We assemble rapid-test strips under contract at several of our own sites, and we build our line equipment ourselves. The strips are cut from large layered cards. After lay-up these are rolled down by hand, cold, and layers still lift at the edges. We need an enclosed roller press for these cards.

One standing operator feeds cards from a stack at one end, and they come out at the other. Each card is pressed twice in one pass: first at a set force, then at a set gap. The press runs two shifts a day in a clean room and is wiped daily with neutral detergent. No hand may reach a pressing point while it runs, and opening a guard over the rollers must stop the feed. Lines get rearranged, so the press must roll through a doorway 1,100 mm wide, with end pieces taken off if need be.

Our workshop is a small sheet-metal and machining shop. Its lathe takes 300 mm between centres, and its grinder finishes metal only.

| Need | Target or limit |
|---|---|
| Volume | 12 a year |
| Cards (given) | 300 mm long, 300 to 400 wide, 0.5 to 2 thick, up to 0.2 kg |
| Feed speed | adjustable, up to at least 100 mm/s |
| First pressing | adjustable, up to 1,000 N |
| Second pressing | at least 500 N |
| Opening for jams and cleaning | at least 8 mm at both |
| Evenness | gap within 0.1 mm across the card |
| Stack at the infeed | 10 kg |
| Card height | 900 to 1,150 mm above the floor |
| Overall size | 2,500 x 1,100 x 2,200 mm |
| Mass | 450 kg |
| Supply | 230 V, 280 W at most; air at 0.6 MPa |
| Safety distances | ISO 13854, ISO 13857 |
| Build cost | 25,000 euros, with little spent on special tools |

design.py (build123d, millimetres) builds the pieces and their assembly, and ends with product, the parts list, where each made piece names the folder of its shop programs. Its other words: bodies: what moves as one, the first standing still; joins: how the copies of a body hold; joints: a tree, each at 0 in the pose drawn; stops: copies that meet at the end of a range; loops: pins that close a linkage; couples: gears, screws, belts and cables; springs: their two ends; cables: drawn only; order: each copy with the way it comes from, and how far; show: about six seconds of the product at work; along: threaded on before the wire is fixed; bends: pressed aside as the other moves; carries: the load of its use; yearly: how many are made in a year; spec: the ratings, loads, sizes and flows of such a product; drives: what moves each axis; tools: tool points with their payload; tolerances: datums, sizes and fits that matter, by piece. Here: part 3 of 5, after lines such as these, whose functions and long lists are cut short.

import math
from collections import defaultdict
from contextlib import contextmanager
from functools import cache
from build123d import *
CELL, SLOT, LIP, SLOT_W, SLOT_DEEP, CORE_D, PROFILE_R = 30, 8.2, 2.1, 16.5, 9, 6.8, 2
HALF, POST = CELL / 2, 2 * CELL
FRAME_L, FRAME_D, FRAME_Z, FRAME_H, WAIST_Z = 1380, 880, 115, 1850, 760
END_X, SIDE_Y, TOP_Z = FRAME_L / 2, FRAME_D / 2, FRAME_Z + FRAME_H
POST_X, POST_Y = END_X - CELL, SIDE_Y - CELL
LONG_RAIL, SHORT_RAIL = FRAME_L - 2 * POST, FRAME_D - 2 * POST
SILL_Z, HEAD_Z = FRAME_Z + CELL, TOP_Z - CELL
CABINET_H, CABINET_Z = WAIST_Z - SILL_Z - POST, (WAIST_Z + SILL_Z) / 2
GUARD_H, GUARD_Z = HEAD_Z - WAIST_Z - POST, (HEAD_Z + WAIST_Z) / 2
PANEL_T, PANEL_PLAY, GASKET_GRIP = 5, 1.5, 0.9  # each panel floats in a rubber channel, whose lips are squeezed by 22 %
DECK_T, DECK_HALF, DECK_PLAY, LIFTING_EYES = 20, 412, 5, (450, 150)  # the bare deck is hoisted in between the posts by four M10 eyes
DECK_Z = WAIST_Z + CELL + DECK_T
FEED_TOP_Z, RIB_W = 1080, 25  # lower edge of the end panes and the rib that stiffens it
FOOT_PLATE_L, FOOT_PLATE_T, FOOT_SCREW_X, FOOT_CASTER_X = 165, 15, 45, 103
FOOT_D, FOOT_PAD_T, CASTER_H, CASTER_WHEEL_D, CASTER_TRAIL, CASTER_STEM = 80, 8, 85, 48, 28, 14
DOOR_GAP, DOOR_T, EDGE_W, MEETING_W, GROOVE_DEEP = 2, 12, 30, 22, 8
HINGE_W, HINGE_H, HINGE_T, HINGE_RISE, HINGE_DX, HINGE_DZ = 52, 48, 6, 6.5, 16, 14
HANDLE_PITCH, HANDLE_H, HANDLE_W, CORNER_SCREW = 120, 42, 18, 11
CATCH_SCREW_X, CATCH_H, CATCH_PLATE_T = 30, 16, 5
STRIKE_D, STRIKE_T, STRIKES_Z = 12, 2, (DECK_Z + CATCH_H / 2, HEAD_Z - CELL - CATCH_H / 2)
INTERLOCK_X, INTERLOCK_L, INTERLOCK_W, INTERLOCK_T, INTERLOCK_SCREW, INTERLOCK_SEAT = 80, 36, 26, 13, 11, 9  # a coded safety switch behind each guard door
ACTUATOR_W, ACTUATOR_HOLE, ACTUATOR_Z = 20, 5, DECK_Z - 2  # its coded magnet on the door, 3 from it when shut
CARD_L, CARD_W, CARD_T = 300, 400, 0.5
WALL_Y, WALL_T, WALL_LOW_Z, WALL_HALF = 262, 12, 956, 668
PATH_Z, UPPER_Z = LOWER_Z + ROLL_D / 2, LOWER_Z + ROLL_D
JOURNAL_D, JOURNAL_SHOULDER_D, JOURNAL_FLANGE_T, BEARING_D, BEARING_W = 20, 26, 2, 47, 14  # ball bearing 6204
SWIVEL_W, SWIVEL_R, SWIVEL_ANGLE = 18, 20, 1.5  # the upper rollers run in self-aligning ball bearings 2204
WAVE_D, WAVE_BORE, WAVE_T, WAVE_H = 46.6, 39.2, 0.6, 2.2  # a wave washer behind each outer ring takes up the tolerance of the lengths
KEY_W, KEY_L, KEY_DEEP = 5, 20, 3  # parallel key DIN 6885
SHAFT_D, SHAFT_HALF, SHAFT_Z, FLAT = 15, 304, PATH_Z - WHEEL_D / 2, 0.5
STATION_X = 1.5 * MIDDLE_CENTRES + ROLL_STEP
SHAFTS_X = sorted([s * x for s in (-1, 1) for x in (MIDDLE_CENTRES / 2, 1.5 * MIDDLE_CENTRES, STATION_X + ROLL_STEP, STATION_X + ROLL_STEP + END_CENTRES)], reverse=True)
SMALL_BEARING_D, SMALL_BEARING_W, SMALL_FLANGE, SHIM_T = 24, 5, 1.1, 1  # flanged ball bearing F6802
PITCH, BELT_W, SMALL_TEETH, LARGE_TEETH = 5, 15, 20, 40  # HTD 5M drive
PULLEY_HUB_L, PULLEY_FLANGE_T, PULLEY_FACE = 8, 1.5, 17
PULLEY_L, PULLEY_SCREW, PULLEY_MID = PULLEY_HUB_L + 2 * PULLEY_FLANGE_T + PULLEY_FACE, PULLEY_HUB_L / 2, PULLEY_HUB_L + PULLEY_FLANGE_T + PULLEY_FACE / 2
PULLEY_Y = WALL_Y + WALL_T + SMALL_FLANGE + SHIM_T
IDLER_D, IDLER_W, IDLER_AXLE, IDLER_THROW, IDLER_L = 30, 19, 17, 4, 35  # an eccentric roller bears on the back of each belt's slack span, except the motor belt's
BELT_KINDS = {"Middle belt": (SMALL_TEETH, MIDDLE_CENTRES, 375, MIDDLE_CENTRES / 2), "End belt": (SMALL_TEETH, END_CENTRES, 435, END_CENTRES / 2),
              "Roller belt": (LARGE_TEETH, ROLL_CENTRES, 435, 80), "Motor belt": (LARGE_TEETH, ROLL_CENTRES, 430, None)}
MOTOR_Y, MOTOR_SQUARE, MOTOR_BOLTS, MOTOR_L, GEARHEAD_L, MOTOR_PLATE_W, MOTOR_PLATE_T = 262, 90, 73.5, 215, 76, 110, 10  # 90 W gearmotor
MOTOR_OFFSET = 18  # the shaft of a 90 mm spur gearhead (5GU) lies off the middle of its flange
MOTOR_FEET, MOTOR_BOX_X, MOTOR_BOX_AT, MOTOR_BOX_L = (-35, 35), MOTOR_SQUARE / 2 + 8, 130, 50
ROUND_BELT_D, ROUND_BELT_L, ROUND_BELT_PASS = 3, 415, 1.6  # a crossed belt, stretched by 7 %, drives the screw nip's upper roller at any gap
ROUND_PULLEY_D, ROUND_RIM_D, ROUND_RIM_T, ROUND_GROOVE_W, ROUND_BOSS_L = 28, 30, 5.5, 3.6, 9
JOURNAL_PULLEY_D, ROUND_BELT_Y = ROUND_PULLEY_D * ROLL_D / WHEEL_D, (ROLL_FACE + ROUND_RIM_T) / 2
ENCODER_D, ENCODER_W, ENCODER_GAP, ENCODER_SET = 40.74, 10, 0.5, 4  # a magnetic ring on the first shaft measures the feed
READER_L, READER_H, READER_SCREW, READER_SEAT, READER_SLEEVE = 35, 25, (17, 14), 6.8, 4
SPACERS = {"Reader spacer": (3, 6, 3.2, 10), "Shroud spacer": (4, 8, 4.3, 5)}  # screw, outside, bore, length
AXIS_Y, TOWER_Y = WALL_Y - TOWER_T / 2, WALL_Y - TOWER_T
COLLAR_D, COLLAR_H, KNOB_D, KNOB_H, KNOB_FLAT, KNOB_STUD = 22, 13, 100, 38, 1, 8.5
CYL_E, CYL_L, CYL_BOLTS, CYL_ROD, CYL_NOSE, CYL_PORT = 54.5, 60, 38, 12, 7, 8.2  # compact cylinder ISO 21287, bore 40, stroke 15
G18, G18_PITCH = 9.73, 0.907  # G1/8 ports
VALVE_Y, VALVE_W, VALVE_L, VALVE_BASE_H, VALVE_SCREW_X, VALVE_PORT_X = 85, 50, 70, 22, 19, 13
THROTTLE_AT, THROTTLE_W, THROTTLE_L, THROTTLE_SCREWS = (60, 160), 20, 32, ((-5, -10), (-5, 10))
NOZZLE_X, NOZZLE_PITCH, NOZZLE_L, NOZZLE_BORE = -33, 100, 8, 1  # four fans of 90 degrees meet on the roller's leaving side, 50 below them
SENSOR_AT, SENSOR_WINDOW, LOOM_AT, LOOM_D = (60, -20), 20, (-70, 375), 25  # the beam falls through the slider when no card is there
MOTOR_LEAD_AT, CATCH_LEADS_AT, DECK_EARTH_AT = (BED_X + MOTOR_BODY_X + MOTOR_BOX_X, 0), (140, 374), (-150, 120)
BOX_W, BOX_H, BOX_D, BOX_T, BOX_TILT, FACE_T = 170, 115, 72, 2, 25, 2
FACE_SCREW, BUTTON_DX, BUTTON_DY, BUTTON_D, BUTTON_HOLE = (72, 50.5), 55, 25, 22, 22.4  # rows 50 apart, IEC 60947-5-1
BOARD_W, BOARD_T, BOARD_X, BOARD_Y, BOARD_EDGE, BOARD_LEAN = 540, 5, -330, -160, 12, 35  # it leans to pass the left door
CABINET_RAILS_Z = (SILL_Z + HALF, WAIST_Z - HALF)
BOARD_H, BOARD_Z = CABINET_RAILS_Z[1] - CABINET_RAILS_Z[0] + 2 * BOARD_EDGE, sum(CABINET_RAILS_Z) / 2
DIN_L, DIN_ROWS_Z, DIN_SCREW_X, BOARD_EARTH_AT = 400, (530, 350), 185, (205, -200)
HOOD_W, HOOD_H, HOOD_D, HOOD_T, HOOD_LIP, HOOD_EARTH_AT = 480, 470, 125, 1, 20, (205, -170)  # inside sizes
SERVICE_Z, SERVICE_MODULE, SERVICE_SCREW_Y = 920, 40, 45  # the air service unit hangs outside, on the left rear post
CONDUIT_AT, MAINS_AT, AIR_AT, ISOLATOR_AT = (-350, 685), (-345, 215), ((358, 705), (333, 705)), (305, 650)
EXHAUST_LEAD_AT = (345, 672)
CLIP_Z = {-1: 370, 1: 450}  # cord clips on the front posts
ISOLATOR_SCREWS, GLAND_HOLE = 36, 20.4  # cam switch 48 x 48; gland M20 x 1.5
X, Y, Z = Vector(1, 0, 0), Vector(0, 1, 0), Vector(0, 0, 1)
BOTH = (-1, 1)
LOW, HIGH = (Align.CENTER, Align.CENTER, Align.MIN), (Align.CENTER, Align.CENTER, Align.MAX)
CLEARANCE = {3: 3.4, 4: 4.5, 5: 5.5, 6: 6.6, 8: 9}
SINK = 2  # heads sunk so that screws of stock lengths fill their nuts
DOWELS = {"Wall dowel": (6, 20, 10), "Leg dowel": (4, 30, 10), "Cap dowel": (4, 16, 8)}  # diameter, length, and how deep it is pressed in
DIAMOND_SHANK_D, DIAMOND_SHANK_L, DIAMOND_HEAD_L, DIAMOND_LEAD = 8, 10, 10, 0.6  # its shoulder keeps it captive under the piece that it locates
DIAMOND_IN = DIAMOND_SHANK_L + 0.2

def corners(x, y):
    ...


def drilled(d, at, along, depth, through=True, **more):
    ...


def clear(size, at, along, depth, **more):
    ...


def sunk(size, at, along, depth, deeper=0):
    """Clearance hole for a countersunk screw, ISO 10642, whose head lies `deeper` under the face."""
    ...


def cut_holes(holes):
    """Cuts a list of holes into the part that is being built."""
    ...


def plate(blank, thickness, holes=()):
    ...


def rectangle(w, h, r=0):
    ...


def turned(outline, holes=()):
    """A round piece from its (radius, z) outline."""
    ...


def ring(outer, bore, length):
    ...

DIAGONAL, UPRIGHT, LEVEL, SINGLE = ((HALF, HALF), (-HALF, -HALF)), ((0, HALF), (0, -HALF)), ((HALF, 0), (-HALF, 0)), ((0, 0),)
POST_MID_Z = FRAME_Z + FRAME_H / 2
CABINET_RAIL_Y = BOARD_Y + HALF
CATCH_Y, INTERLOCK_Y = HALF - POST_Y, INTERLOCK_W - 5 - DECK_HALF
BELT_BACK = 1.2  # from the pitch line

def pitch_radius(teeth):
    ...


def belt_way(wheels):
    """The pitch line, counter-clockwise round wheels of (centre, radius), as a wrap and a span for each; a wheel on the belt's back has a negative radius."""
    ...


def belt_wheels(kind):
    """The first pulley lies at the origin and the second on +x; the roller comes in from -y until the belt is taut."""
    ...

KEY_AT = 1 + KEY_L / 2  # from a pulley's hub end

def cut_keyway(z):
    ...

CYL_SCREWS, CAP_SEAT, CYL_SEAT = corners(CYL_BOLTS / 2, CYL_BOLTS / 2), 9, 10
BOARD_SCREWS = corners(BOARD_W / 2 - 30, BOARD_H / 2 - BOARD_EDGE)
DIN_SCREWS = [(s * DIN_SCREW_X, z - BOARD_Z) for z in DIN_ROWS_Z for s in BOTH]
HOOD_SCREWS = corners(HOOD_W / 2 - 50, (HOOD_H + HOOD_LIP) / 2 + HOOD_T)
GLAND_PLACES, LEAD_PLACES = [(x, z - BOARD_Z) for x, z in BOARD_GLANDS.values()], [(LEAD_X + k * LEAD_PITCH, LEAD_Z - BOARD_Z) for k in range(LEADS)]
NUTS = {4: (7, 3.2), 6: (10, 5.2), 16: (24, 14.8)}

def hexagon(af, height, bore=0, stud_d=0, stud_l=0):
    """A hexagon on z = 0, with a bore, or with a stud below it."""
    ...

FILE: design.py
def make_foot_pad():
    return turned([(0, 0), (FOOT_D / 2 - 2, 0), (FOOT_D / 2 - 1, FOOT_PAD_T), (0, FOOT_PAD_T)])


CASTER_AXLE = Pos(CASTER_TRAIL, 0, CASTER_WHEEL_D / 2 - CASTER_H) * Rot(X=90)


def make_caster_housing():
    """Levelling caster: its seat is z = 0 and its wheel trails toward +x."""
    with BuildPart() as housing:
        with BuildSketch(Plane.XZ) as side:
            Polygon((-40, -16), (30, -16), (44, -62), (32, -76), (10, -66), (-40, -66), align=None)
            fillet(side.vertices(), 8)
        extrude(amount=24, both=True)
        fillet(housing.edges().filter_by(Axis.Y, reverse=True), 4)
        add(turned([(0, CASTER_STEM), (6, CASTER_STEM), (6, 0), (28, 0), (28, -6), (24, -6), (24, -9), (31, -12), (31, -22), (0, -22)]))
        with Locations(CASTER_AXLE):
            Cylinder(CASTER_WHEEL_D / 2 + 3, 27, mode=Mode.SUBTRACT)
            Cylinder(4, 51)
        with Locations((-14, 0, -35)):
            Box(40, 60, 16, mode=Mode.SUBTRACT)
    return housing.part


def make_caster_wheel():
    with BuildPart() as wheel:
        with Locations(CASTER_AXLE):
            Cylinder(CASTER_WHEEL_D / 2, 25)
        fillet(wheel.edges().filter_by(GeomType.CIRCLE), 4)
        with Locations(CASTER_AXLE):
            Cylinder(4, 25, mode=Mode.SUBTRACT)
        with Locations((-14, 0, -66)):
            Cylinder(21, 9, align=HIGH)  # the rubber foot, wound up
    return wheel.part


def make_caster_thumbwheel():
    with BuildPart() as wheel, Locations((-14, 0, -35)):
        Cylinder(19.5, 11)
        Cylinder(6, 16)
    return wheel.part


HINGE_SINK = 1

def hinge_leaf(side, knuckles):
    """The mounting face is z = 0 and the pin runs along y."""
    with BuildPart() as leaf:
        with BuildSketch():
            RectangleRounded(HINGE_W, HINGE_H, 4)
            with Locations((-side * (HINGE_W / 2 - 6.3), 0)):
                Rectangle(HINGE_W, HINGE_H, mode=Mode.SUBTRACT)
        extrude(amount=HINGE_T)
        for y, length in knuckles:
            with Locations((0, y, HINGE_RISE)):
                Cylinder(6, length, rotation=(90, 0, 0))
            with Locations((side * 4.5, y, 0)):
                Box(7, length, HINGE_T, align=LOW)
        with Locations((0, 0, HINGE_RISE)):
            Cylinder(2.5 if side > 0 else 2.55, HINGE_H, rotation=(90, 0, 0), mode=Mode.ADD if side > 0 else Mode.SUBTRACT)
        cut_holes([sunk(6, (side * HINGE_DX, s * HINGE_DZ, HINGE_T), -Z, HINGE_T, HINGE_SINK) for s in BOTH])
    return leaf.part


def make_frame_leaf():
    return hinge_leaf(1, [(s * 17, 14) for s in BOTH])


def make_door_leaf():
    return hinge_leaf(-1, [(0, 19.8)])


HANDLE_SEAT = 6


def make_bow_handle():
    end = HANDLE_PITCH / 2 + 10
    with BuildPart() as handle:
        with BuildSketch(Plane.YZ) as side:
            half = [(end, 0), (end, 24), (end - 18, HANDLE_H)], [(end - 28, HANDLE_H - 13), (end - 20, HANDLE_H - 21), (end - 20, 0)]
            Polygon(*half[0], *[(-u, v) for u, v in half[0][::-1]], *[(-u, v) for u, v in half[1][::-1]], *half[1], align=None)
            fillet(side.vertices().filter_by(lambda v: v.Y > 1), 8)
        extrude(amount=HANDLE_W / 2, both=True)
        fillet(handle.edges().filter_by(lambda e: abs(e.center().X) > 1 and e.center().Z > 1), 2.5)
        cut_holes([clear(6, (0, s * HANDLE_PITCH / 2, HANDLE_H), -Z, HANDLE_H, counterbore=(11, HANDLE_H - HANDLE_SEAT)) for s in BOTH])
    return handle.part


def make_strike():
    return turned([(1.7, 0), (STRIKE_D / 2, 0), (STRIKE_D / 2, STRIKE_T), (3.36, STRIKE_T), (1.7, STRIKE_T - 1.66)])


CATCH_FACE_Y = -SIDE_Y + DOOR_T + STRIKE_T


def make_guard_catch():
    # A magnet for each door in one housing
    with BuildPart() as catch:
        with Locations((0, CATCH_FACE_Y - CATCH_Y, 0)):
            Box(2 * CATCH_SCREW_X + 16, CATCH_Y - CATCH_FACE_Y + 8, CATCH_H, align=(Align.CENTER, Align.MIN, Align.MIN))
        fillet(catch.edges().filter_by(Axis.Z), 3)
        cut_holes([clear(4, (s * CATCH_SCREW_X, 0, CATCH_H), -Z, CATCH_H, counterbore=(8, 5)) for s in BOTH])
    return catch.part


def interlock_housing(start, width):
    """Its screws lie on the x axis, and its body runs from y = start."""
    with BuildPart() as housing:
        with Locations((0, start, 0)):
            Box(INTERLOCK_L, width, INTERLOCK_T, align=(Align.CENTER, Align.MIN, Align.MIN))
        fillet(housing.edges().filter_by(Axis.Z), 2)
        cut_holes([clear(4, (s * INTERLOCK_SCREW, 0, INTERLOCK_T), -Z, INTERLOCK_T, counterbore=(8, INTERLOCK_T - INTERLOCK_SEAT)) for s in BOTH])
    return housing.part


def make_guard_switch():
    return interlock_housing(-DECK_HALF - INTERLOCK_Y, INTERLOCK_W)


def make_guard_actuator():
    return interlock_housing(-ACTUATOR_HOLE, ACTUATOR_W)


def make_cabinet_catch():
    # Sits behind the mullion, with a magnet for each door
    reach = CELL + DOOR_GAP + EDGE_W / 2
    with BuildPart() as catch:
        Box(2 * reach + 20, 24, CATCH_PLATE_T, align=LOW)
        with Locations((reach, 0), (-reach, 0)):
            Cylinder(9, CELL - DOOR_T - STRIKE_T, align=HIGH)
        cut_holes([clear(6, (s * HALF, 0, 0), Z, CATCH_PLATE_T) for s in BOTH])
    return catch.part


def raceway(r, half, width, inset=0):
    return [(r, width - inset), *[(r - deep, width / 2 + s * half) for s in (1, -1) for deep in (0, 1)[::s]], (r, inset)]


def make_bearing_inner(width):
    return turned([(JOURNAL_D / 2, 0), (JOURNAL_D / 2, width), *raceway(14.3, 1.5, width)])


def make_bearing_outer():
    return turned([(BEARING_D / 2, 0), (BEARING_D / 2, BEARING_W), *raceway(14.4, 1.48, BEARING_W)])


def make_swivel_outer():
    with BuildPart() as outer:
        Cylinder(BEARING_D / 2, SWIVEL_W, align=LOW)
        with Locations((0, 0, SWIVEL_W / 2)):
            Sphere(SWIVEL_R, mode=Mode.SUBTRACT)
    return outer.part


def make_swivel_cage():
    inset = 0.6
    with BuildPart() as cage:
        add(turned([(BEARING_D / 2, inset), (BEARING_D / 2, SWIVEL_W - inset), *raceway(14.4, 1.48, SWIVEL_W, inset)]))
        with Locations((0, 0, SWIVEL_W / 2)):
            Sphere(SWIVEL_R - 0.1, mode=Mode.INTERSECT)
    return cage.part


def make_small_bearing_inner():
    return ring(18, SHAFT_D, SMALL_BEARING_W)


def make_small_bearing_outer():
    r, seat = SMALL_BEARING_D / 2, SMALL_BEARING_W - SMALL_FLANGE
    seal = [(10.8, SMALL_BEARING_W), (10.8, SMALL_BEARING_W - 0.3), (9.1, SMALL_BEARING_W - 0.3)]
    return turned([(9.1, 0), (r, 0), (r, seat), (r + 1, seat), (r + 1, SMALL_BEARING_W), *seal])


def make_wave_washer():
    def rim(d):
        return Edge.make_spline([(d / 2 * math.cos(a), d / 2 * math.sin(a), (WAVE_H - WAVE_T) / 2 * (1 + math.cos(3 * a))) for a in map(math.radians, range(0, 360, 10))], periodic=True)

    with BuildPart() as washer:
        extrude(Face.make_surface_from_curves(rim(WAVE_BORE), rim(WAVE_D)), amount=WAVE_T, dir=Z)
    return washer.part


SMALL_HUB_D, LARGE_HUB_D, KEYWAY_TOP = 27, 40, SHAFT_D / 2 + 2.3


def hub_holes(hub_d, size=5):
    return [drilled(size, (0, 0, PULLEY_SCREW), way, hub_d / 2) for way in (X, Y)]


def pulley_blank(teeth, hub_d, flange_d):
    tip, face = pitch_radius(teeth) - 0.57, PULLEY_HUB_L + PULLEY_FLANGE_T
    with BuildPart() as pulley:
        with BuildSketch(Plane.XY.offset(face)):
            Circle(tip)
            with PolarLocations(tip, teeth, start_angle=9):
                SlotOverall(4.3, 3.2, mode=Mode.SUBTRACT)
        extrude(amount=PULLEY_FACE)
        Cylinder(hub_d / 2, face, align=LOW)
        for z in (PULLEY_HUB_L, face + PULLEY_FACE) * bool(flange_d):
            with Locations((0, 0, z)):
                Cylinder(flange_d / 2, PULLEY_FLANGE_T, align=LOW)
        Cylinder(SHAFT_D / 2, PULLEY_L, align=LOW, mode=Mode.SUBTRACT)
        cut_holes(hub_holes(hub_d))
    return pulley.part


def make_small_pulley():
    return pulley_blank(SMALL_TEETH, SMALL_HUB_D, 36)


def make_large_pulley():
    """Without flanges: the belt slides off it together with the small pulley."""
    with BuildPart() as pulley:
        add(pulley_blank(LARGE_TEETH, LARGE_HUB_D, 0))
        Box(KEYWAY_TOP, KEY_W, PULLEY_L, align=(Align.MIN, Align.CENTER, Align.MIN), mode=Mode.SUBTRACT)
    return pulley.part


def make_encoder_ring():
    """Its hub stands on z = 0, and also locates the shaft."""
    top = PULLEY_HUB_L + ENCODER_W
    return turned([(SHAFT_D / 2, 0), (SMALL_HUB_D / 2, 0), (SMALL_HUB_D / 2, PULLEY_HUB_L), (ENCODER_D / 2, PULLEY_HUB_L), (ENCODER_D / 2, top), (SHAFT_D / 2, top)], hub_holes(SMALL_HUB_D, ENCODER_SET))


def make_encoder_reader():
    """Its sensing face is x = 0, and its lead leaves toward +x."""
    with BuildPart() as reader:
        Box(READER_H, READER_L, ENCODER_W, align=(Align.MIN, Align.CENTER, Align.MIN))
        fillet(reader.edges().filter_by(Axis.Z), 1.5)
        for wide, floor in ((CLEARANCE[3], 0), (5.8, READER_SEAT)):  # slots, to set the air gap
            with BuildSketch(Plane.XY.offset(floor)), Locations(*[(READER_SCREW[0], s * READER_SCREW[1]) for s in BOTH]):
                SlotCenterToCenter(2, wide)
            extrude(amount=ENCODER_W, mode=Mode.SUBTRACT)
        with Locations((READER_H, 0, ENCODER_W / 2)):
            Cylinder(3.5, READER_SLEEVE, rotation=(0, 90, 0), align=LOW)
    return reader.part


def make_spacer(name):
    return ring(*SPACERS[name][1:])


ROUND_BELT_WAY = Vector(SHAFTS_X[1] - STATION_X, 0, UPPER_Z - SHAFT_Z)


def make_round_belt():
    """The small pulley lies at the origin and the large one on +x; the spans pass each other side by side."""
    small, large, centres = ROUND_PULLEY_D / 2, JOURNAL_PULLEY_D / 2, ROUND_BELT_WAY.length
    lean = math.asin((small + large) / centres)
    starts = {s: Vector(math.sin(lean), -s * math.cos(lean)) * small for s in BOTH}
    ends = {s: X * centres - starts[s] * large / small for s in BOTH}
    with BuildPart() as belt:
        with BuildLine():
            for s in BOTH:
                Spline(starts[s], (centres * small / (small + large), 0, s * ROUND_BELT_PASS), ends[s], tangents=[ends[s] - starts[s]] * 2)
            ThreePointArc(starts[1], -X * small, starts[-1])
            ThreePointArc(ends[1], X * (centres + large), ends[-1])
        with BuildSketch(Plane(starts[1], z_dir=ends[1] - starts[1])):
            Circle(ROUND_BELT_D / 2)
        sweep()
    return belt.part


def make_belt(kind, phase):
    """phase: how far, in teeth, a tooth stands from -x on the first pulley."""
    way = belt_way(belt_wheels(kind))
    length, teeth = sum(wrap + span for *_, wrap, span in way), BELT_KINDS[kind][2] // PITCH
    start = way[0][1] * ((-math.pi / 2 - way[0][2]) % math.tau) + phase * PITCH

    def point(s, h):
        """s along the pitch line and h toward the belt's back."""
        s %= length
        for centre, r, come, wrap, span in way:
            if s <= wrap + span + 1e-6:
                heading = come + min(s, wrap) / r
                ahead = Vector(math.cos(heading), math.sin(heading))
                return tuple(centre + ahead.cross(Z) * (r + h) + ahead * max(s - wrap, 0))[:2]
            s -= wrap + span

    with BuildPart() as belt:
        with BuildSketch():
            with BuildLine():
                s = 0
                for *_, wrap, span in way:
                    ThreePointArc(*[point(s + k * wrap / 2, BELT_BACK) for k in range(3)])
                    Line(point(s + wrap, BELT_BACK), point(s + wrap + span, BELT_BACK))
                    s += wrap + span
            make_face()
            Polygon(*[point(start + k * length / teeth + u, h) for k in range(teeth) for u, h in ((-1.45, -0.55), (-0.75, -2.4), (0.75, -2.4), (1.45, -0.55))], align=None, mode=Mode.SUBTRACT)
        extrude(amount=BELT_W / 2, both=True)
    return belt.part


IDLER_AT = PULLEY_Y + PULLEY_MID - IDLER_W / 2 - WALL_Y - WALL_T


def make_idler_hub():
    """The eccentric stands on z = 0, with its screw toward +x and a hexagon to turn it by."""
    neck = IDLER_AT + IDLER_W + 0.2
    with BuildPart() as hub:
        Cylinder(11, IDLER_AT - 0.2, align=LOW)
        Cylinder(IDLER_AXLE / 2, neck, align=LOW)
        with Locations((0, 0, neck)):
            add(hexagon(19, IDLER_L - neck))
        cut_holes([clear(6, (IDLER_THROW, 0, 0), Z, IDLER_L)])
    return hub.part


def make_idler_roller():
    with BuildPart() as roller:
        with Locations((0, 0, IDLER_AT)):
            add(ring(IDLER_D, IDLER_AXLE + 0.1, IDLER_W))
    return roller.part


MOTOR_PULLEY_Z, MOTOR_SCREWS = PULLEY_Y - MOTOR_Y, [(x, y + MOTOR_OFFSET) for x, y in corners(MOTOR_BOLTS / 2, MOTOR_BOLTS / 2)]


def make_gear_motor():
    """The flange is z = 0 and the shaft points to +z."""
    with BuildPart() as motor:
        with BuildSketch(), Locations((0, MOTOR_OFFSET)):
            RectangleRounded(MOTOR_SQUARE, MOTOR_SQUARE, 6)
        extrude(amount=-GEARHEAD_L)
        with Locations((0, MOTOR_OFFSET)):
            Cylinder(MOTOR_SQUARE / 2 - 1, MOTOR_L, align=HIGH)
        Cylinder(17, 5, align=LOW)
        with Locations((0, MOTOR_OFFSET + MOTOR_BOX_X, -MOTOR_BOX_AT)):
            Box(50, 28, MOTOR_BOX_L)  # terminal box
        cut_holes([drilled(SHAFT_D + 0.1, (0, 0, 5), -Z, 35)] + [drilled(8.5, (x, y, 0), -Z, GEARHEAD_L) for x, y in MOTOR_SCREWS])
    return motor.part


def make_motor_shaft():
    with BuildPart() as shaft:
        with Locations((0, 0, -30)):
            Cylinder(SHAFT_D / 2, 30 + MOTOR_PULLEY_Z + PULLEY_L, align=LOW)
        cut_keyway(MOTOR_PULLEY_Z + KEY_AT)
    return shaft.part


def make_star_knob():
    with BuildPart() as knob:
        with BuildSketch(Plane.XY.offset(KNOB_H - 23)) as star:
            Circle(KNOB_D / 2)
            with PolarLocations(KNOB_D * 0.62, 4, start_angle=45):
                Circle(KNOB_D * 0.34, mode=Mode.SUBTRACT)
            fillet(star.vertices(), 6)
        extrude(amount=23)
        fillet(knob.edges().filter_by(Axis.Z, reverse=True), 4)
        Cone(13, 25, KNOB_H - 23, align=LOW)
        with BuildSketch():
            Circle(6)
            with Locations((6 - KNOB_FLAT + 0.05, 0)):
                Rectangle(3, 12, align=(Align.MIN, Align.CENTER), mode=Mode.SUBTRACT)
        extrude(amount=KNOB_H, mode=Mode.SUBTRACT)
    return knob.part


CYL_STOP, CYL_GROOVE = 2 * CYL_PORT, CYL_E / 2 - 2.5


def make_cylinder_body():
    """The rod's face is z = 0, the rod points down and the ports face -y."""
    with BuildPart() as body:
        extrude(rectangle(CYL_E, CYL_E, 5), amount=CYL_L)
        with BuildSketch(), Locations(*[(s * CYL_GROOVE, v) for s in BOTH for v in (-7, 7)], *[(u, CYL_GROOVE) for u in (-7, 7)]):
            Circle(2.05)  # sensor grooves
        extrude(amount=CYL_L, mode=Mode.SUBTRACT)
        with Locations(*[(s * CYL_E / 2, v) for s in BOTH for v in (-7, 7)], *[(u, CYL_E / 2) for u in (-7, 7)]):
            Box(2.6, 2.6, CYL_L, align=LOW, mode=Mode.SUBTRACT)
        cut_holes([drilled(CYL_ROD + 0.1, (0, 0, 0), Z, CYL_L - CYL_STOP)]
                  + [drilled(6, (x, y, 0), Z, CYL_L) for x, y in CYL_SCREWS] + [drilled(G18, (0, -CYL_E / 2, z), Y, 7.5) for z in (CYL_PORT, CYL_L - CYL_PORT)])
    return body.part


def make_cylinder_rod():
    top = CYL_L - CYL_STOP + CYL_NOSE
    with BuildPart() as rod:
        add(turned([(4, 0), (CYL_ROD / 2, 0), (CYL_ROD / 2, top), (0, top), (0, 14), (4, 14)]))
        with Locations(*[(s * (5 + CYL_ROD / 2), 0) for s in BOTH]):
            Box(CYL_ROD, CYL_ROD, 5, align=LOW, mode=Mode.SUBTRACT)  # spanner flats
    return rod.part


def make_reed_switch():
    return turned([(0, 0), (2.05, 0), (2.05, 25), (0, 25)])


VALVE_PORTS = [((x, y, VALVE_BASE_H / 2), (0, math.copysign(1, y), 0)) for x, y in corners(VALVE_PORT_X, VALVE_L / 2)] + [((VALVE_W / 2, 17, VALVE_BASE_H / 2), (1, 0, 0))]


def make_valve(coils):
    with BuildPart() as valve:
        with Locations(*[(0, y, VALVE_BASE_H + 27) for y in (18, -18)[:coils]]):
            Box(22, 30, 26, align=LOW)
        chamfer(valve.edges().filter_by(Axis.Z), 2)
        with Locations((0, 38, VALVE_BASE_H + 42)):
            Cylinder(6, 12, rotation=(90, 0, 0))  # one plug for its coils
        with Locations((0, 0, VALVE_BASE_H)):
            Box(22, VALVE_L, 27, align=LOW)
        extrude(rectangle(VALVE_W, VALVE_L, 2), amount=VALVE_BASE_H)
        cut_holes([drilled(G18, at, -Vector(way), 8) for at, way in VALVE_PORTS] + [clear(4, (s * VALVE_SCREW_X, 0, 0), Z, VALVE_BASE_H) for s in BOTH])
    return valve.part


THROTTLE_IN, THROTTLE_OUT = Vector(-THROTTLE_W / 2 - 4, 0, VALVE_BASE_H + 4), Vector(4, -THROTTLE_L / 2 - 4, VALVE_BASE_H / 2)  # mouths of its push-in ports


def make_throttle():
    with BuildPart() as throttle:
        extrude(rectangle(THROTTLE_W, THROTTLE_L, 2), amount=VALVE_BASE_H)
        Box(THROTTLE_W, 12, VALVE_BASE_H + 10, align=LOW)
        with Locations((4, 0)):
            Cylinder(4, VALVE_BASE_H + 16, align=LOW)  # needle, with its lock nut
        for mouth, way in ((THROTTLE_IN, X), (THROTTLE_OUT, Y)):
            with Locations(Plane(mouth, z_dir=way).location):
                Cylinder(5, 5, align=LOW)
                Cylinder(2.25, 8, align=LOW, mode=Mode.SUBTRACT)
        cut_holes([clear(4, (x, y, 0), Z, VALVE_BASE_H) for x, y in THROTTLE_SCREWS])
    return throttle.part


def make_fan_nozzle():
    """Its slot, and the fan, lie along y."""
    with BuildPart() as nozzle:
        add(hexagon(8, 4, stud_d=5, stud_l=4))
        Cylinder(3, NOZZLE_L, align=LOW)
        with Locations((0, 0, NOZZLE_L)):
            Box(NOZZLE_BORE, 8, 3, mode=Mode.SUBTRACT)
        cut_holes([drilled(2.5, (0, 0, -4), Z, NOZZLE_L + 1), drilled(NOZZLE_BORE, (0, 0, 0), Z, NOZZLE_L)])
    return nozzle.part


FITTINGS = {6: (13, 19), 8: (14, 21)}  # tube: across flats, length over the seat
ELBOWS = {G18: (13, 6, 14, 4.2), 5: (8, 4, 13, 2.5)}  # thread: across flats, thread length, height of the tube, bore
FITTING_L, ELBOW_REACH = FITTINGS[6][1], 21


def make_push_in_fitting(tube):
    af, length = FITTINGS[tube]
    with BuildPart() as fitting:
        add(hexagon(af, 5, stud_d=G18, stud_l=6))
        Cylinder(tube / 2 + 2.9, length - 2.5, align=LOW)
        Cylinder(tube / 2 + 2, length, align=LOW)
        Cylinder(0.375 * tube, 3 * length, mode=Mode.SUBTRACT)
    return fitting.part


def make_elbow(thread_d):
    af, stud_l, height, bore = ELBOWS[thread_d]
    with BuildPart() as elbow:
        add(hexagon(af, 5, stud_d=thread_d, stud_l=stud_l))
        with Locations((0, 0, 5)):
            Cylinder(6.4, height + 1.4, align=LOW)
        with Locations((0, 0, height)):
            Cylinder(6.2, ELBOW_REACH, rotation=(0, 90, 0), align=LOW)
        cut_holes([drilled(bore, (0, 0, -stud_l), Z, height + stud_l + 1), drilled(4.5, (0, 0, height), X, ELBOW_REACH)])
    return elbow.part


def make_tee():
    """An elbow with a second mouth toward -x."""
    with BuildPart() as tee:
        add(make_elbow(G18))
        with Locations((0, 0, ELBOWS[G18][2])):
            Cylinder(6.2, ELBOW_REACH, rotation=(0, -90, 0), align=LOW)
        cut_holes([drilled(4.5, (-ELBOW_REACH, 0, ELBOWS[G18][2]), X, 2 * ELBOW_REACH)])
    return tee.part


PILOT_Z = 27


def make_check_valve():
    """Lets air into the cylinder from +x, and out again only while its pilot port, toward -x, has pressure."""
    with BuildPart() as valve:
        add(make_elbow(G18))
        with Locations((0, 0, ELBOWS[G18][2] + 4)):
            Cylinder(6.8, PILOT_Z - ELBOWS[G18][2] + 3, align=LOW)
            Cylinder(2.5, PILOT_Z - ELBOWS[G18][2] + 6, align=LOW)  # button that lets the trapped air out
        with Locations((0, 0, PILOT_Z)):
            Cylinder(6.2, ELBOW_REACH, rotation=(0, -90, 0), align=LOW)
        cut_holes([drilled(4.5, (-ELBOW_REACH, 0, PILOT_Z), X, ELBOW_REACH)])
    return valve.part


def make_card_sensor():
    with BuildPart() as sensor:
        add(hexagon(17, 4, stud_d=12, stud_l=22))
        Cylinder(6, 24, align=LOW)
    return sensor.part


def barrel(head):
    """An operator for a 22 mm hole: its bezel seats on z = 0."""
    return turned([(0, -16), (BUTTON_D / 2, -16), (BUTTON_D / 2, 0), *head])


def make_bezel():
    return barrel([(14.75, 0), (14.75, 9.5), (13.5, 11), (11.4, 11), (11.4, 5), (0, 5)])


def make_button_cap(top=11):
    return turned([(0, 5), (11.25, 5), (11.25, 10), (10, top), (0, top)])


EMERGENCY_STOP_D = 22  # threaded body in the hole
EMERGENCY_STOP_COLLAR = 29.5  # collar diameter
EMERGENCY_STOP_COLLAR_H = 11  # collar height
EMERGENCY_STOP_HEAD = 40  # mushroom head diameter
EMERGENCY_STOP_HEAD_H = 19  # head height
EMERGENCY_STOP_RISE = 39  # head's top above the panel, without a key
EMERGENCY_STOP_TRAVEL = 5  # travel to the latch
EMERGENCY_STOP_KEY_D = 0  # lock barrel in the head, 0 for twist release
EMERGENCY_STOP_PANEL = 2  # panel thickness that it is drawn for
EMERGENCY_STOP_MAX_PANEL = 5  # thickest panel
EMERGENCY_STOP_NUT = 29  # fixing ring diameter
EMERGENCY_STOP_NUT_H = 6  # fixing ring height
EMERGENCY_STOP_DEEP = 47  # depth behind the panel's front, without solder tabs
EMERGENCY_STOP_BLOCK_W = 10  # width of one contact block
EMERGENCY_STOP_BLOCK_L = 38  # length of the contact blocks
EMERGENCY_STOP_BLOCKS = 2  # contact blocks side by side
EMERGENCY_STOP_SCREW = 5.5  # head of a terminal screw, turned from behind (0: solder tabs)
EMERGENCY_STOP_TERM_W = 0  # solder tab's width (0: screw terminals)
EMERGENCY_STOP_TERM_T = 0  # solder tab's thickness
EMERGENCY_STOP_TERM_L = 0  # solder tab's length


def make_emergency_stop_body():
    with BuildPart() as body:
        Cylinder(EMERGENCY_STOP_COLLAR / 2, EMERGENCY_STOP_COLLAR_H, align=(Align.CENTER, Align.CENTER, Align.MIN))
        fillet(body.edges().group_by(Axis.Z)[-1], 1.2)
        Cylinder(EMERGENCY_STOP_D / 2, EMERGENCY_STOP_MAX_PANEL + EMERGENCY_STOP_NUT_H + 2, rotation=(180, 0, 0), align=(Align.CENTER, Align.CENTER, Align.MIN))
        with Locations((0, 0, EMERGENCY_STOP_COLLAR_H)):
            Cylinder(0.41 * EMERGENCY_STOP_D + 0.15, 2 * EMERGENCY_STOP_TRAVEL + 2, mode=Mode.SUBTRACT)  # the head's stem slides here
    return body.part


def make_emergency_stop_head():
    with BuildPart() as head:
        with Locations((0, 0, EMERGENCY_STOP_RISE - EMERGENCY_STOP_HEAD_H / 2)):
            Cylinder(EMERGENCY_STOP_HEAD / 2, EMERGENCY_STOP_HEAD_H)
        fillet(head.edges().group_by(Axis.Z)[-1], 0.5 * EMERGENCY_STOP_HEAD_H)
        fillet(head.edges().group_by(Axis.Z)[0], 1.5)
        with Locations((0, 0, EMERGENCY_STOP_COLLAR_H - 0.8)):
            Cylinder(0.41 * EMERGENCY_STOP_D, EMERGENCY_STOP_RISE - EMERGENCY_STOP_COLLAR_H - 2, align=(Align.CENTER, Align.CENTER, Align.MIN))
        if EMERGENCY_STOP_KEY_D:
            with Locations((0, 0, EMERGENCY_STOP_RISE - 1)):
                Cylinder(EMERGENCY_STOP_KEY_D / 2, 5, align=(Align.CENTER, Align.CENTER, Align.MIN))
            with Locations((0, 0, EMERGENCY_STOP_RISE + 4)):
                Box(2, 0.55 * EMERGENCY_STOP_KEY_D, 6, mode=Mode.SUBTRACT)  # keyway
        else:
            with BuildSketch(Plane.XY.offset(EMERGENCY_STOP_RISE)):  # arrows that show the way to turn
                for a in (0, 120, 240):
                    SlotArc(CenterArc((0, 0), 0.19 * EMERGENCY_STOP_HEAD, a, 60), 0.035 * EMERGENCY_STOP_HEAD)
                    with Locations(Location((0.19 * EMERGENCY_STOP_HEAD * math.cos(math.radians(a)), 0.19 * EMERGENCY_STOP_HEAD * math.sin(math.radians(a)), 0), (0, 0, a + 30))):
                        RegularPolygon(0.07 * EMERGENCY_STOP_HEAD, 3)
            extrude(amount=-0.7, mode=Mode.SUBTRACT)
    return head.part


def make_emergency_stop_nut():
    with BuildPart() as nut:
        with Locations((0, 0, -EMERGENCY_STOP_PANEL - EMERGENCY_STOP_NUT_H / 2)):
            Cylinder(EMERGENCY_STOP_NUT / 2, EMERGENCY_STOP_NUT_H)
            with PolarLocations(EMERGENCY_STOP_NUT / 2, 12):
                Cylinder(0.05 * EMERGENCY_STOP_NUT, EMERGENCY_STOP_NUT_H, mode=Mode.SUBTRACT)
            Cylinder(EMERGENCY_STOP_D / 2, EMERGENCY_STOP_NUT_H, mode=Mode.SUBTRACT)
    return nut.part


def make_emergency_stop_contacts():
    top = -EMERGENCY_STOP_MAX_PANEL - EMERGENCY_STOP_NUT_H - 2
    with BuildPart() as contacts:
        with Locations((0, 0, top - 3)):
            Box(EMERGENCY_STOP_COLLAR, EMERGENCY_STOP_COLLAR, 6)  # coupling on the body's end
        fillet(contacts.edges().filter_by(Axis.Z), 2)
        with Locations((0, 0, (top - 6 - EMERGENCY_STOP_DEEP) / 2)):
            with GridLocations(EMERGENCY_STOP_BLOCK_W, 0, EMERGENCY_STOP_BLOCKS, 1):
                Box(EMERGENCY_STOP_BLOCK_W - 0.3, EMERGENCY_STOP_BLOCK_L, EMERGENCY_STOP_DEEP + top - 6)
        if EMERGENCY_STOP_SCREW:
            with GridLocations(EMERGENCY_STOP_BLOCK_W, EMERGENCY_STOP_BLOCK_L, EMERGENCY_STOP_BLOCKS, 2):
                with Locations((0, 0, 8 - EMERGENCY_STOP_DEEP)):
                    Box(4.5, 12, 4.5, mode=Mode.SUBTRACT)  # the wire goes in at the block's end
            with GridLocations(EMERGENCY_STOP_BLOCK_W, EMERGENCY_STOP_BLOCK_L - 10, EMERGENCY_STOP_BLOCKS, 2):
                with Locations((0, 0, -EMERGENCY_STOP_DEEP)):
                    Cylinder(EMERGENCY_STOP_SCREW / 2 + 0.5, 6, mode=Mode.SUBTRACT)
                with Locations((0, 0, 2.2 - EMERGENCY_STOP_DEEP)):
                    Cylinder(EMERGENCY_STOP_SCREW / 2, 2.4)  # terminal screw, sunk
                with Locations((0, 0, 1 - EMERGENCY_STOP_DEEP)):
                    Box(EMERGENCY_STOP_SCREW, 1, 1.6, mode=Mode.SUBTRACT)
        else:
            with Locations((0, 0, -EMERGENCY_STOP_DEEP - EMERGENCY_STOP_TERM_L / 2)):
                with GridLocations(EMERGENCY_STOP_BLOCK_W, EMERGENCY_STOP_BLOCK_L - 1.6 * EMERGENCY_STOP_TERM_W, EMERGENCY_STOP_BLOCKS, 2):
                    Box(EMERGENCY_STOP_TERM_W, EMERGENCY_STOP_TERM_T, EMERGENCY_STOP_TERM_L)
    return contacts.part


def make_speed_knob():
    with BuildPart() as knob:
        add(make_button_cap())
        with BuildSketch(Plane.XY.offset(8)):
            SlotOverall(21, 8, rotation=60)
        extrude(amount=16)
    return knob.part


# control: its front piece, its depth behind the plate's front, the length of its contact blocks and its cores
CONTROLS = {"Stop": ("mushroom", 47, 38, 4), "Lamp": ("lens", 42, 0, 2), "Speed": ("knob", 42, 0, 3), "Reset": ("button", 52, 38, 2), "Halt": ("button", 52, 38, 2), "Start": ("button", 52, 38, 2)}


def make_control_back(name):
    """Ring nut and terminals of a control; the nut bears on z = 0."""
    _, depth, length, _ = CONTROLS[name]
    with BuildPart() as back:
        Cylinder(14.5, 6, align=LOW)
        Cylinder(13, 18 if length else depth - FACE_T, align=LOW)
        if length:
            with Locations((0, 0, 18)):
                Box(EMERGENCY_STOP_BLOCK_W, length, depth - FACE_T - 18, align=LOW)  # one contact block
        Cylinder(BUTTON_D / 2, 16, align=LOW, mode=Mode.SUBTRACT)
    return back.part


SWITCH_SCREWS, SWITCH_BODY, SWITCH_SEAT = corners(ISOLATOR_SCREWS / 2, ISOLATOR_SCREWS / 2), 43, 2.5


def make_isolator_plate():
    return plate(rectangle(48, 48, 3), 5, [drilled(6.1, (0, 0, 5), -Z, 5)] + [clear(4, (x, y, 5), -Z, 5, counterbore=(8.2, 5 - SWITCH_SEAT)) for x, y in SWITCH_SCREWS])


def make_isolator_handle():
    with BuildPart() as handle:
        with Locations((0, 0, 5)):
            Cylinder(14.5, 3, align=LOW)
            Cylinder(3, 10 + PANEL_T, align=HIGH)  # its shaft
        with BuildSketch(Plane.XY.offset(8)):
            SlotOverall(34, 8)
        extrude(amount=17, taper=3)
        cut_holes([drilled(7, (10, -5, 16), Y, 10)])  # for a padlock
    return handle.part


def make_isolator_switch():
    return plate(rectangle(SWITCH_BODY, SWITCH_BODY, 3), 29.6, [drilled(6.1, (0, 0, 0), Z, 6), *[drilled(4, (x, y, 0), Z, 12) for x, y in SWITCH_SCREWS]])


GLAND_L, GLAND_THREAD, CORD_D = 27, 14, 10


def make_gland():
    with BuildPart() as gland:
        add(hexagon(25, 17, stud_d=20, stud_l=GLAND_THREAD))
        add(turned([(0, 0), (12, 0), (12, 19), (8, GLAND_L), (0, GLAND_L)]))
        Cylinder(6.5, 3 * GLAND_L, mode=Mode.SUBTRACT)
    return gland.part


def make_gland_nut():
    return hexagon(26, 6, bore=20)


GROMMETS = {"Panel grommet": (16, 12, PANEL_T), "Loom grommet": (LOOM_D, 21, DECK_T), "Motor grommet": (12, 9, DECK_T), "Catch grommet": (8, 5, DECK_T), "Lead grommet": (8, 5, BOARD_T)}  # hole, bore, wall


def make_grommet(name):
    hole, bore, t = GROMMETS[name]
    r = hole / 2
    return turned([(bore / 2, -2), (r + 1.5, -2), (r + 1.5, 0), (r, 0), (r, t), (r + 0.7, t), (r - 0.5, t + 3), (bore / 2, t + 3)])


CLIP_R, CLIP_SCREW, CLIP_T = 8.2, 14.5, 2


def make_cord_clip():
    """The cord runs along y over x = 0."""
    with BuildPart() as clip:
        Box(22, 15, CLIP_T, align=(Align.MIN, Align.CENTER, Align.MIN))
        with Locations((0, 0, CLIP_R)):
            Cylinder(CLIP_R, 17.4, rotation=(90, 0, 0))
            Cylinder(CORD_D / 2, 17.4, rotation=(90, 0, 0), mode=Mode.SUBTRACT)
        cut_holes([drilled(6.4, (CLIP_SCREW, 0, 0), Z, CLIP_T)])
    return clip.part


def make_din_rail():
    with BuildPart() as rail:
        with BuildSketch(Plane.YZ):  # top-hat rail 35 x 7.5, EN 60715
            half = [(13.5, 0), (13.5, 6.5), (17.5, 6.5), (17.5, 7.5), (12.5, 7.5), (12.5, 1)]
            Polygon(*half, *[(-u, v) for u, v in half[::-1]], align=None)
        extrude(amount=DIN_L / 2, both=True)
        cut_holes([clear(4, (s * DIN_SCREW_X, 0, 0), Z, 1) for s in BOTH])
    return rail.part


# name: width, height, depth, row, place along the rail
DIN_UNITS = {"Breaker": (36, 85, 70, 0, -150), "Contactor": (45, 78, 86, 0, -90), "Speed controller": (60, 100, 96, 0, -15), "Power supply": (40, 90, 100, 0, 60),
             "Safety relay": (23, 100, 110, 1, -150), "Logic controller": (90, 90, 62, 1, -70), "Terminal row": (200, 50, 62, 1, 80)}


def make_din_unit(name):
    w, h, d = DIN_UNITS[name][:3]
    with BuildPart() as unit:
        with Locations((0, 0, 4)):
            Box(w, h, d - 16, align=LOW)
            Box(w, min(45, h - 20), d - 4, align=LOW)
            Box(w, 34, 3.5, align=LOW, mode=Mode.SUBTRACT)
        with Locations((0, 0, 7)):
            Box(w, 35, 1, mode=Mode.SUBTRACT)
    return unit.part


LUG_T, LUG_D, LUGS = 0.8, 4.9, {4: (8.5, 18.3), 6: (12, 21.5)}  # stud: ring, length from the stud


def make_earth_lug(size):
    """Ring terminal; its barrel points to +x."""
    d, length = LUGS[size]
    with BuildPart() as lug:
        with BuildSketch():
            Circle(d / 2)
            Rectangle(length, 3.4, align=(Align.MIN, Align.CENTER))
            Circle(size / 2 + 0.15, mode=Mode.SUBTRACT)
        extrude(amount=LUG_T)
        with Locations((length, 0, LUG_D / 2 + 0.05)):
            Cylinder(LUG_D / 2, 10.5, rotation=(0, 90, 0), align=HIGH)
    return lug.part

SERVICE_DEEP, SERVICE_X = 52, {name: k * SERVICE_MODULE - 10 for k, name in enumerate(("shut-off", "filter", "exhaust", "nip", "blow-off"))}
SERVICE_SCREWS = [(u, SERVICE_SCREW_Y) for u, _ in LEVEL]
REGULATOR_PORTS = [((SERVICE_X[name], -SERVICE_MODULE / 2, 30), (0, -1, 0)) for name in ("shut-off", "nip", "blow-off")]


def make_regulator():
    """Shut-off valve, filter and two regulators in a row along x, on a bracket that lies on z = 0; both regulators take their air from the exhaust valve between them and the filter."""
    with BuildPart() as unit:
        with Locations((0, SERVICE_SCREW_Y / 2 - 5)):
            Box(POST - 10, SERVICE_SCREW_Y + 30, 4, align=LOW)
        with Locations(*[(x, 0) for x in SERVICE_X.values()]):
            Box(SERVICE_MODULE, SERVICE_MODULE, 4, align=LOW)
        with Locations(*[(x, 0, 4) for name, x in SERVICE_X.items() if name != "exhaust"]):
            Box(SERVICE_MODULE, SERVICE_MODULE, SERVICE_DEEP - 4, align=LOW)
        for name, y, r, length in (("filter", -55, 17, 72), ("nip", 35, 12, 32), ("blow-off", 35, 12, 32)):  # bowl and setting knobs
            with Locations((SERVICE_X[name], y, 30)):
                Cylinder(r, length, rotation=(90, 0, 0))
        with Locations(*[(SERVICE_X[name], 0, SERVICE_DEEP) for name in ("nip", "blow-off")]):
            Cylinder(18, 16, align=LOW)  # gauges
        cut_holes([clear(6, (x, y, 0), Z, 4) for x, y in SERVICE_SCREWS] + [drilled(G18, at, -Vector(way), 8) for at, way in REGULATOR_PORTS]
                  + [drilled(8.1, (SERVICE_X["shut-off"], 0, SERVICE_DEEP), -Z, 12)])
    return unit.part


EXHAUST_PLUG = Vector(-5, -72, 16)


def make_exhaust_valve():
    """A module of the service unit, with its silencer on top, and its coil and spool switch underneath."""
    with BuildPart() as valve:
        with Locations((0, 0, 4)):
            Box(SERVICE_MODULE, SERVICE_MODULE, SERVICE_DEEP - 4, align=LOW)
        with Locations((0, SERVICE_MODULE / 2, 30)):
            Cylinder(8, 34, rotation=(-90, 0, 0), align=LOW)
        with Locations((0, -SERVICE_MODULE / 2, 8)):
            Box(30, 40, 32, align=(Align.CENTER, Align.MAX, Align.MIN))
        with Locations(EXHAUST_PLUG):
            Cylinder(6, 14, rotation=(-90, 0, 0), align=LOW)
    return valve.part


def make_shut_off_knob():
    with BuildPart() as knob:
        Cylinder(16, 6, align=LOW)
        Cylinder(4, 10, align=HIGH)
        with BuildSketch():
            SlotOverall(30, 8)
        extrude(amount=22)
        cut_holes([drilled(7, (8, -5, 14), Y, 10)])  # for a padlock
    return knob.part


def make_card():
    return plate(rectangle(CARD_L, CARD_W), CARD_T)


# ---------------------------------------------------------------- layout, in the order of assembly
PLACES, BODIES, JOINS, ORDER = defaultdict(list), defaultdict(list, frame=[]), [], []
_frames, _steps, _bodies = [Location()], [ORDER], ["frame"]


def on(point, normal, x_dir=None):
    return Plane(Vector(point), x_dir=x_dir, z_dir=normal).location


def where(*point):
    """A point of the present frame, in the machine's."""
    return [round(v, 3) for v in (_frames[-1] * Pos(Vector(*point))).position]


def toward(way):
    return [round(a - b, 3) for a, b in zip(where(Vector(way) * 1), where(0, 0, 0))]


@contextmanager
def within(place=Location(), body=None):
    _frames.append(_frames[-1] * place)
    _bodies.append(body or _bodies[-1])
    yield
    _frames.pop(), _bodies.pop()


@contextmanager
def aside(name, way, travel, then=(), **words):
    """What is put inside is built as a group, and then goes in as one."""
    _steps.append([])
    yield
    steps, name = _steps.pop(), f"{name} {sum(map(len, PLACES.values()))}"
    _steps[-1].append({"group": name, "steps": steps})
    step(["@" + name], way, travel, then, **words)


def copy(piece, place=Location(), body=None):
    PLACES[piece].append(_frames[-1] * place)
    name = f"{piece}-{len(PLACES[piece])}"
    BODIES[body or _bodies[-1]].append(name)
    return name


def step(names, way, travel, then=(), **words):
    """then: further moves outward, for what goes in round a corner."""
    moves = {"path": [toward(Vector(way) * travel), *map(toward, then)]} if then else {"from": toward(way), "travel": travel}
    _steps[-1].append({"put": names, **moves, **words})
    return names


def put(piece, place=Location(), way=Z, travel=60, **words):
    return step([copy(piece, place)], way, travel, **words)[0]


def wound(piece, place):
    name = copy(piece, place)
    _steps[-1].append({"put": [name], "in_place": "wound"})
    return name


def unit(pieces, place, way, travel=60):
    """The parts of one bought unit, each with its body."""
    return step([copy(piece, place, body) for piece, body in pieces], way, travel)


def screws(kind, points, normal, then=()):
    return step([copy(kind, on(p, normal)) for p in points], normal, int(kind.rpartition("x")[2]) + 12, then)


def dowels(kind, points, normal, host):
    """Pressed into the host; points lie on its face."""
    _, length, inside = DOWELS[kind]
    JOINS.extend([put(kind, on(Vector(p) - normal * inside, normal), normal, length), host, "press"] for p in points)


def locating_pins(first, second, normal, host):
    """A wall dowel at the first point and a diamond pin at the second, pressed in with its lands square to the line between them."""
    dowels("Wall dowel", [first], normal, host)
    JOINS.append([put("Diamond pin", on(Vector(second) - normal * DIAMOND_IN, normal, Vector(second) - Vector(first)), normal, 2 * DIAMOND_SHANK_L), host, "press"])


def slot_nuts(points, normal, along, kind="Hammer nut", then=()):
    """Hammer nuts under the lips of a slot; points lie on the profile's face."""
    for p in points:
        put(kind, on(Vector(p) - normal * LIP, normal, along), normal, 20, then=then, turn={"at": where(p), "axis": toward(normal), "angle": 90})


def rail_screws(place, length, ports):
    with within(place):
        for s in BOTH:
            screws("Button screw M8x20", [(x, y, s * (length / 2 + LIP)) for x, y in ports], s * Z)


def rail(piece, place, length, ports, way, travel):
    """A rail slides in with the heads of its joint screws in the slots."""
    with aside(piece.lower(), way, travel):
        put(piece, place)
        rail_screws(place, length, ports)


def edged(piece, place):
    panel = put(piece, place * Pos(0, 0, -PANEL_T / 2))
    JOINS.append([wound(GASKETS[piece], place), panel, "clamp"])
    return panel


def glazed(piece, place, travel=40, rib=0):
    with aside(piece.lower(), Z, travel), within(place):
        panel = edged(piece, Location())
        if rib:
            JOINS.append([put("Pane rib", on((0, FEED_TOP_Z - GUARD_Z, rib * (PANEL_T + RIB_W) / 2), Y, X), rib * Z, 20), panel, "glue"])  # solvent cement


GASKETS = {"Rear panel": "Rear panel gasket", "Right panel": "End panel gasket", "Left panel": "End panel gasket", "Roof panel": "Roof gasket", "Floor panel": "Roof gasket",
           **{n: f"{n} gasket" for n in ("End pane", "Table side panel", "Table end panel", "Door pane", "Door panel")}}


def along_x(y, z):
    return on((0, y, z), X, Y)


def along_y(x, z):
    return on((x, 0, z), -Y, X)


def caster(x, y, z, swing):
    unit([(p, None) for p in ("Caster housing", "Caster wheel", "Caster thumbwheel")], Pos(x, y, z) * Rot(Z=swing), -Z, 30)


def cabinet_rail(z):
    rail("Cabinet rail", along_x(CABINET_RAIL_Y, z), LONG_RAIL, SINGLE, -Y, SIDE_Y)


def build_base():
    glazed("Floor panel", Pos(0, 0, SILL_Z - HALF))
    for s in BOTH:
        rail("Short rail", along_y(s * POST_X, SILL_Z), SHORT_RAIL, DIAGONAL, s * X, 40)
    cabinet_rail(CABINET_RAILS_Z[0])
    for s in BOTH:
        rail("Long rail", along_x(s * POST_Y, SILL_Z), LONG_RAIL, DIAGONAL, s * Y, 40)
    rail("Mullion", Pos(0, HALF - SIDE_Y, CABINET_Z), CABINET_H, LEVEL, X, END_X + POST)
    rail("Long rail", along_x(-POST_Y, WAIST_Z), LONG_RAIL, DIAGONAL, X, END_X + POST)
    with within(on((0, CELL - SIDE_Y, CABINET_Z), Y, X)):
        slot_nuts([(s * HALF, 0, 0) for s in BOTH], Z, Y)
        put("Cabinet catch")
        screws("Button screw M6x12", [(s * HALF, 0, CATCH_PLATE_T) for s in BOTH], Z)
    for x, y in corners(POST_X, POST_Y):
        put("Post", Pos(x, y, POST_MID_Z), Z, WAIST_Z)
    for x, y in corners(POST_X, POST_Y):
        with within(Pos(x, y, FRAME_Z - FOOT_PLATE_T) * Rot(Z=180 * (x > 0))):
            slot_nuts([(FOOT_SCREW_X, s * HALF, FOOT_PLATE_T) for s in BOTH], -Z, X)
            put("Foot plate", way=-Z, travel=30)
            screws("Countersunk screw M6x20", [(FOOT_SCREW_X, s * HALF, SINK) for s in BOTH], -Z)
            caster(FOOT_CASTER_X, 0, 0, 180 * (x > 0))
        with aside("foot", -Z, 40):
            unit([("Levelling foot", None), ("Foot pad", None)], Pos(x, y, 0), Z)
            put("Foot nut", Pos(x, y, FRAME_Z - FOOT_PLATE_T - NUTS[16][1]))
    glazed("Rear panel", on((0, SIDE_Y - HALF, CABINET_Z), Y, -X), FRAME_H)
    for piece, s in (("Left panel", -1), ("Right panel", 1)):
        glazed(piece, on((s * (END_X - HALF), 0, CABINET_Z), X, Y), FRAME_H)
    with aside("waist", Z, TOP_Z - WAIST_Z + POST):
        rail("Short rail", along_y(-POST_X, WAIST_Z), SHORT_RAIL, DIAGONAL, Z, POST)
        cabinet_rail(CABINET_RAILS_Z[1])
        rail("Short rail", along_y(POST_X, WAIST_Z), SHORT_RAIL, DIAGONAL, Y, SHORT_RAIL)
    rail("Long rail", along_x(POST_Y, WAIST_Z), LONG_RAIL, DIAGONAL, Z, TOP_Z - WAIST_Z + POST)


def control(name, place):
    with within(place):
        unit([(f"{name} bezel", None), (f"{name} {CONTROLS[name][0]}", "speed knob" if name == "Speed" else None)], Location(), Z, 40)
        if name == "Stop":
            unit([("Stop ring nut", None), ("Stop terminals", None)], Location(), -Z, 20)
        else:
            put(f"{name} terminals", on((0, 0, -FACE_T), -Z, X), -Z, 20)


def gland(place, panel_t, then=()):
    with within(place):
        put("Cable gland", travel=30)
        put("Gland nut", on((0, 0, -panel_t), -Z, X), -Z, 15, then=then)


BOARD = on((BOARD_X, BOARD_Y, BOARD_Z), -Y, X)
SERVICE = on((-END_X, POST_Y, SERVICE_Z), -X, -Y)
SHUT_OFF = SERVICE * Pos(SERVICE_X["shut-off"], 0, SERVICE_DEEP)
RIGHT_PANEL_X, LEFT_PANEL_X = END_X - HALF + PANEL_T / 2, HALF - END_X - PANEL_T / 2  # their outer faces
ISOLATOR = on((LEFT_PANEL_X, *ISOLATOR_AT), -X, Z)
BOARD_EARTH, DECK_EARTH = on((*BOARD_EARTH_AT, BOARD_T), Z, Y), on((*DECK_EARTH_AT, DECK_Z - DECK_T), -Z, -Y)
HOOD_EARTH = on((*HOOD_EARTH_AT, BOARD_T + HOOD_D), -Z, -X)
FRAME_EARTH = on((100, CABINET_RAIL_Y, CABINET_RAILS_Z[0] + HALF), Z, -X)  # the nut's ridges cut through the anodising
CLIPS = {s: on((s * (POST_X - CELL), HALF - POST_Y + CLIP_SCREW, z), -s * X, -Y) for s, z in CLIP_Z.items()}


def earth_stud(place, size, length, then=()):
    with within(place):
        put(f"Earth lug M{size}", travel=20, then=then)
        screws(f"Button screw M{size}x{length}", [(0, 0, LUG_T)], Z, then)


def build_cabinet():
    with within(BOARD):
        through_door = {at: [math.copysign(60, -at[1]) * Y, FRAME_D * Z] for at in BOARD_SCREWS}
        for (x, y), out in through_door.items():
            slot_nuts([(x, y, 0)], Z, X, then=out)
        with aside("electrical plate", Y, 45, [FRAME_D * Z], turn={"at": where(0, -BOARD_H / 2, BOARD_T), "axis": toward(X), "angle": BOARD_LEAN}):
            put("Electrical plate")
            rails = [put("DIN rail", Pos(0, z - BOARD_Z, BOARD_T)) for z in DIN_ROWS_Z]
            screws("Button screw M4x6", [(x, y, BOARD_T + 1) for x, y in DIN_SCREWS], Z)
            for name, (_, _, _, row, x) in DIN_UNITS.items():
                JOINS.append([put(name, Pos(x, DIN_ROWS_Z[row] - BOARD_Z, BOARD_T), X, DIN_L), rails[row], "clamp"])
            for x, y in GLAND_PLACES:
                gland(on((x, y, 0), -Z), BOARD_T)
            step([copy("Lead grommet", Pos(x, y)) for x, y in LEAD_PLACES], -Z, 20)
            earth_stud(BOARD_EARTH, 4, 6)
        for (x, y), out in through_door.items():
            screws("Button screw M6x12", [(x, y, BOARD_T)], Z, out)
        with aside("hood", Z, FRAME_D):
            put("Electrical hood", Pos(0, 0, BOARD_T))
            with within(HOOD_EARTH):
                screws("Button screw M4x8", [(0, 0, -HOOD_T)], -Z)
                put("Earth lug M4", travel=20)
                put("Earth nut", Pos(0, 0, LUG_T), travel=20)
        screws("Button screw M4x6", [(x, y, BOARD_T + HOOD_T) for x, y in HOOD_SCREWS], Z)
    with within(FRAME_EARTH):
        slot_nuts([(0, 0, 0)], Z, X, then=[100 * Z, FRAME_D * Y])
    earth_stud(FRAME_EARTH, 6, 8, [100 * Z, FRAME_D * Y])
    for s, place in CLIPS.items():
        with within(place):
            out = [FRAME_D * X]
            slot_nuts([(CLIP_SCREW, 0, 0)], Z, Y, then=out)
            put("Cord clip", travel=20, then=out)
            screws("Button screw M6x10", [(CLIP_SCREW, 0, CLIP_T)], Z, out)
    with within(SERVICE):
        slot_nuts([(x, y, 0) for x, y in SERVICE_SCREWS], Z, Y)
        with aside("service unit", Z, 60):
            step([copy("Filter regulator"), copy("Safety exhaust valve", Pos(SERVICE_X["exhaust"], 0)), copy("Shut-off knob", SERVICE.inverse() * SHUT_OFF, "air shut-off")], Z, 60)
            for (at, way), piece in zip(REGULATOR_PORTS, ("Inlet fitting", "Push-in fitting", "Push-in fitting")):
                put(piece, on(at, way), way, 15)
        screws("Button screw M6x12", [(x, y, 4) for x, y in SERVICE_SCREWS], Z)


def build_end_panels():
    put("Panel grommet", on((RIGHT_PANEL_X, *CONDUIT_AT), -X), X, 30)
    for at in AIR_AT:
        put("Panel grommet", on((LEFT_PANEL_X, *at), X), -X, 30)
    put("Lead grommet", on((LEFT_PANEL_X, *EXHAUST_LEAD_AT), X), -X, 30)
    gland(on((LEFT_PANEL_X, *MAINS_AT), -X), PANEL_T)
    with within(ISOLATOR):
        put("Isolator switch", on((0, 0, -PANEL_T), -Z, X), -Z, 20, then=[-60 * Z, WAIST_Z * X])
        unit([("Isolator plate", None), ("Isolator handle", "main switch")], Location(), Z, 40)
        screws("Button screw M4x16", [(x, y, SWITCH_SEAT) for x, y in SWITCH_SCREWS], Z)


PULLEYS, BELTS, IDLERS = {}, [], []


def outward(x, s, y, z):
    """A frame on a cross axis at the side s: z points outward and x up."""
    return on((x, s * y, z), s * Y, Z)


def tower_place(x, s):
    return on((x, s * WALL_Y, DECK_Z), -s * Y, s * X)


def wave_washer(x, s, z, width):
    put("Wave washer", outward(x, s, TOWER_Y + width, z), -s * Y, 30)
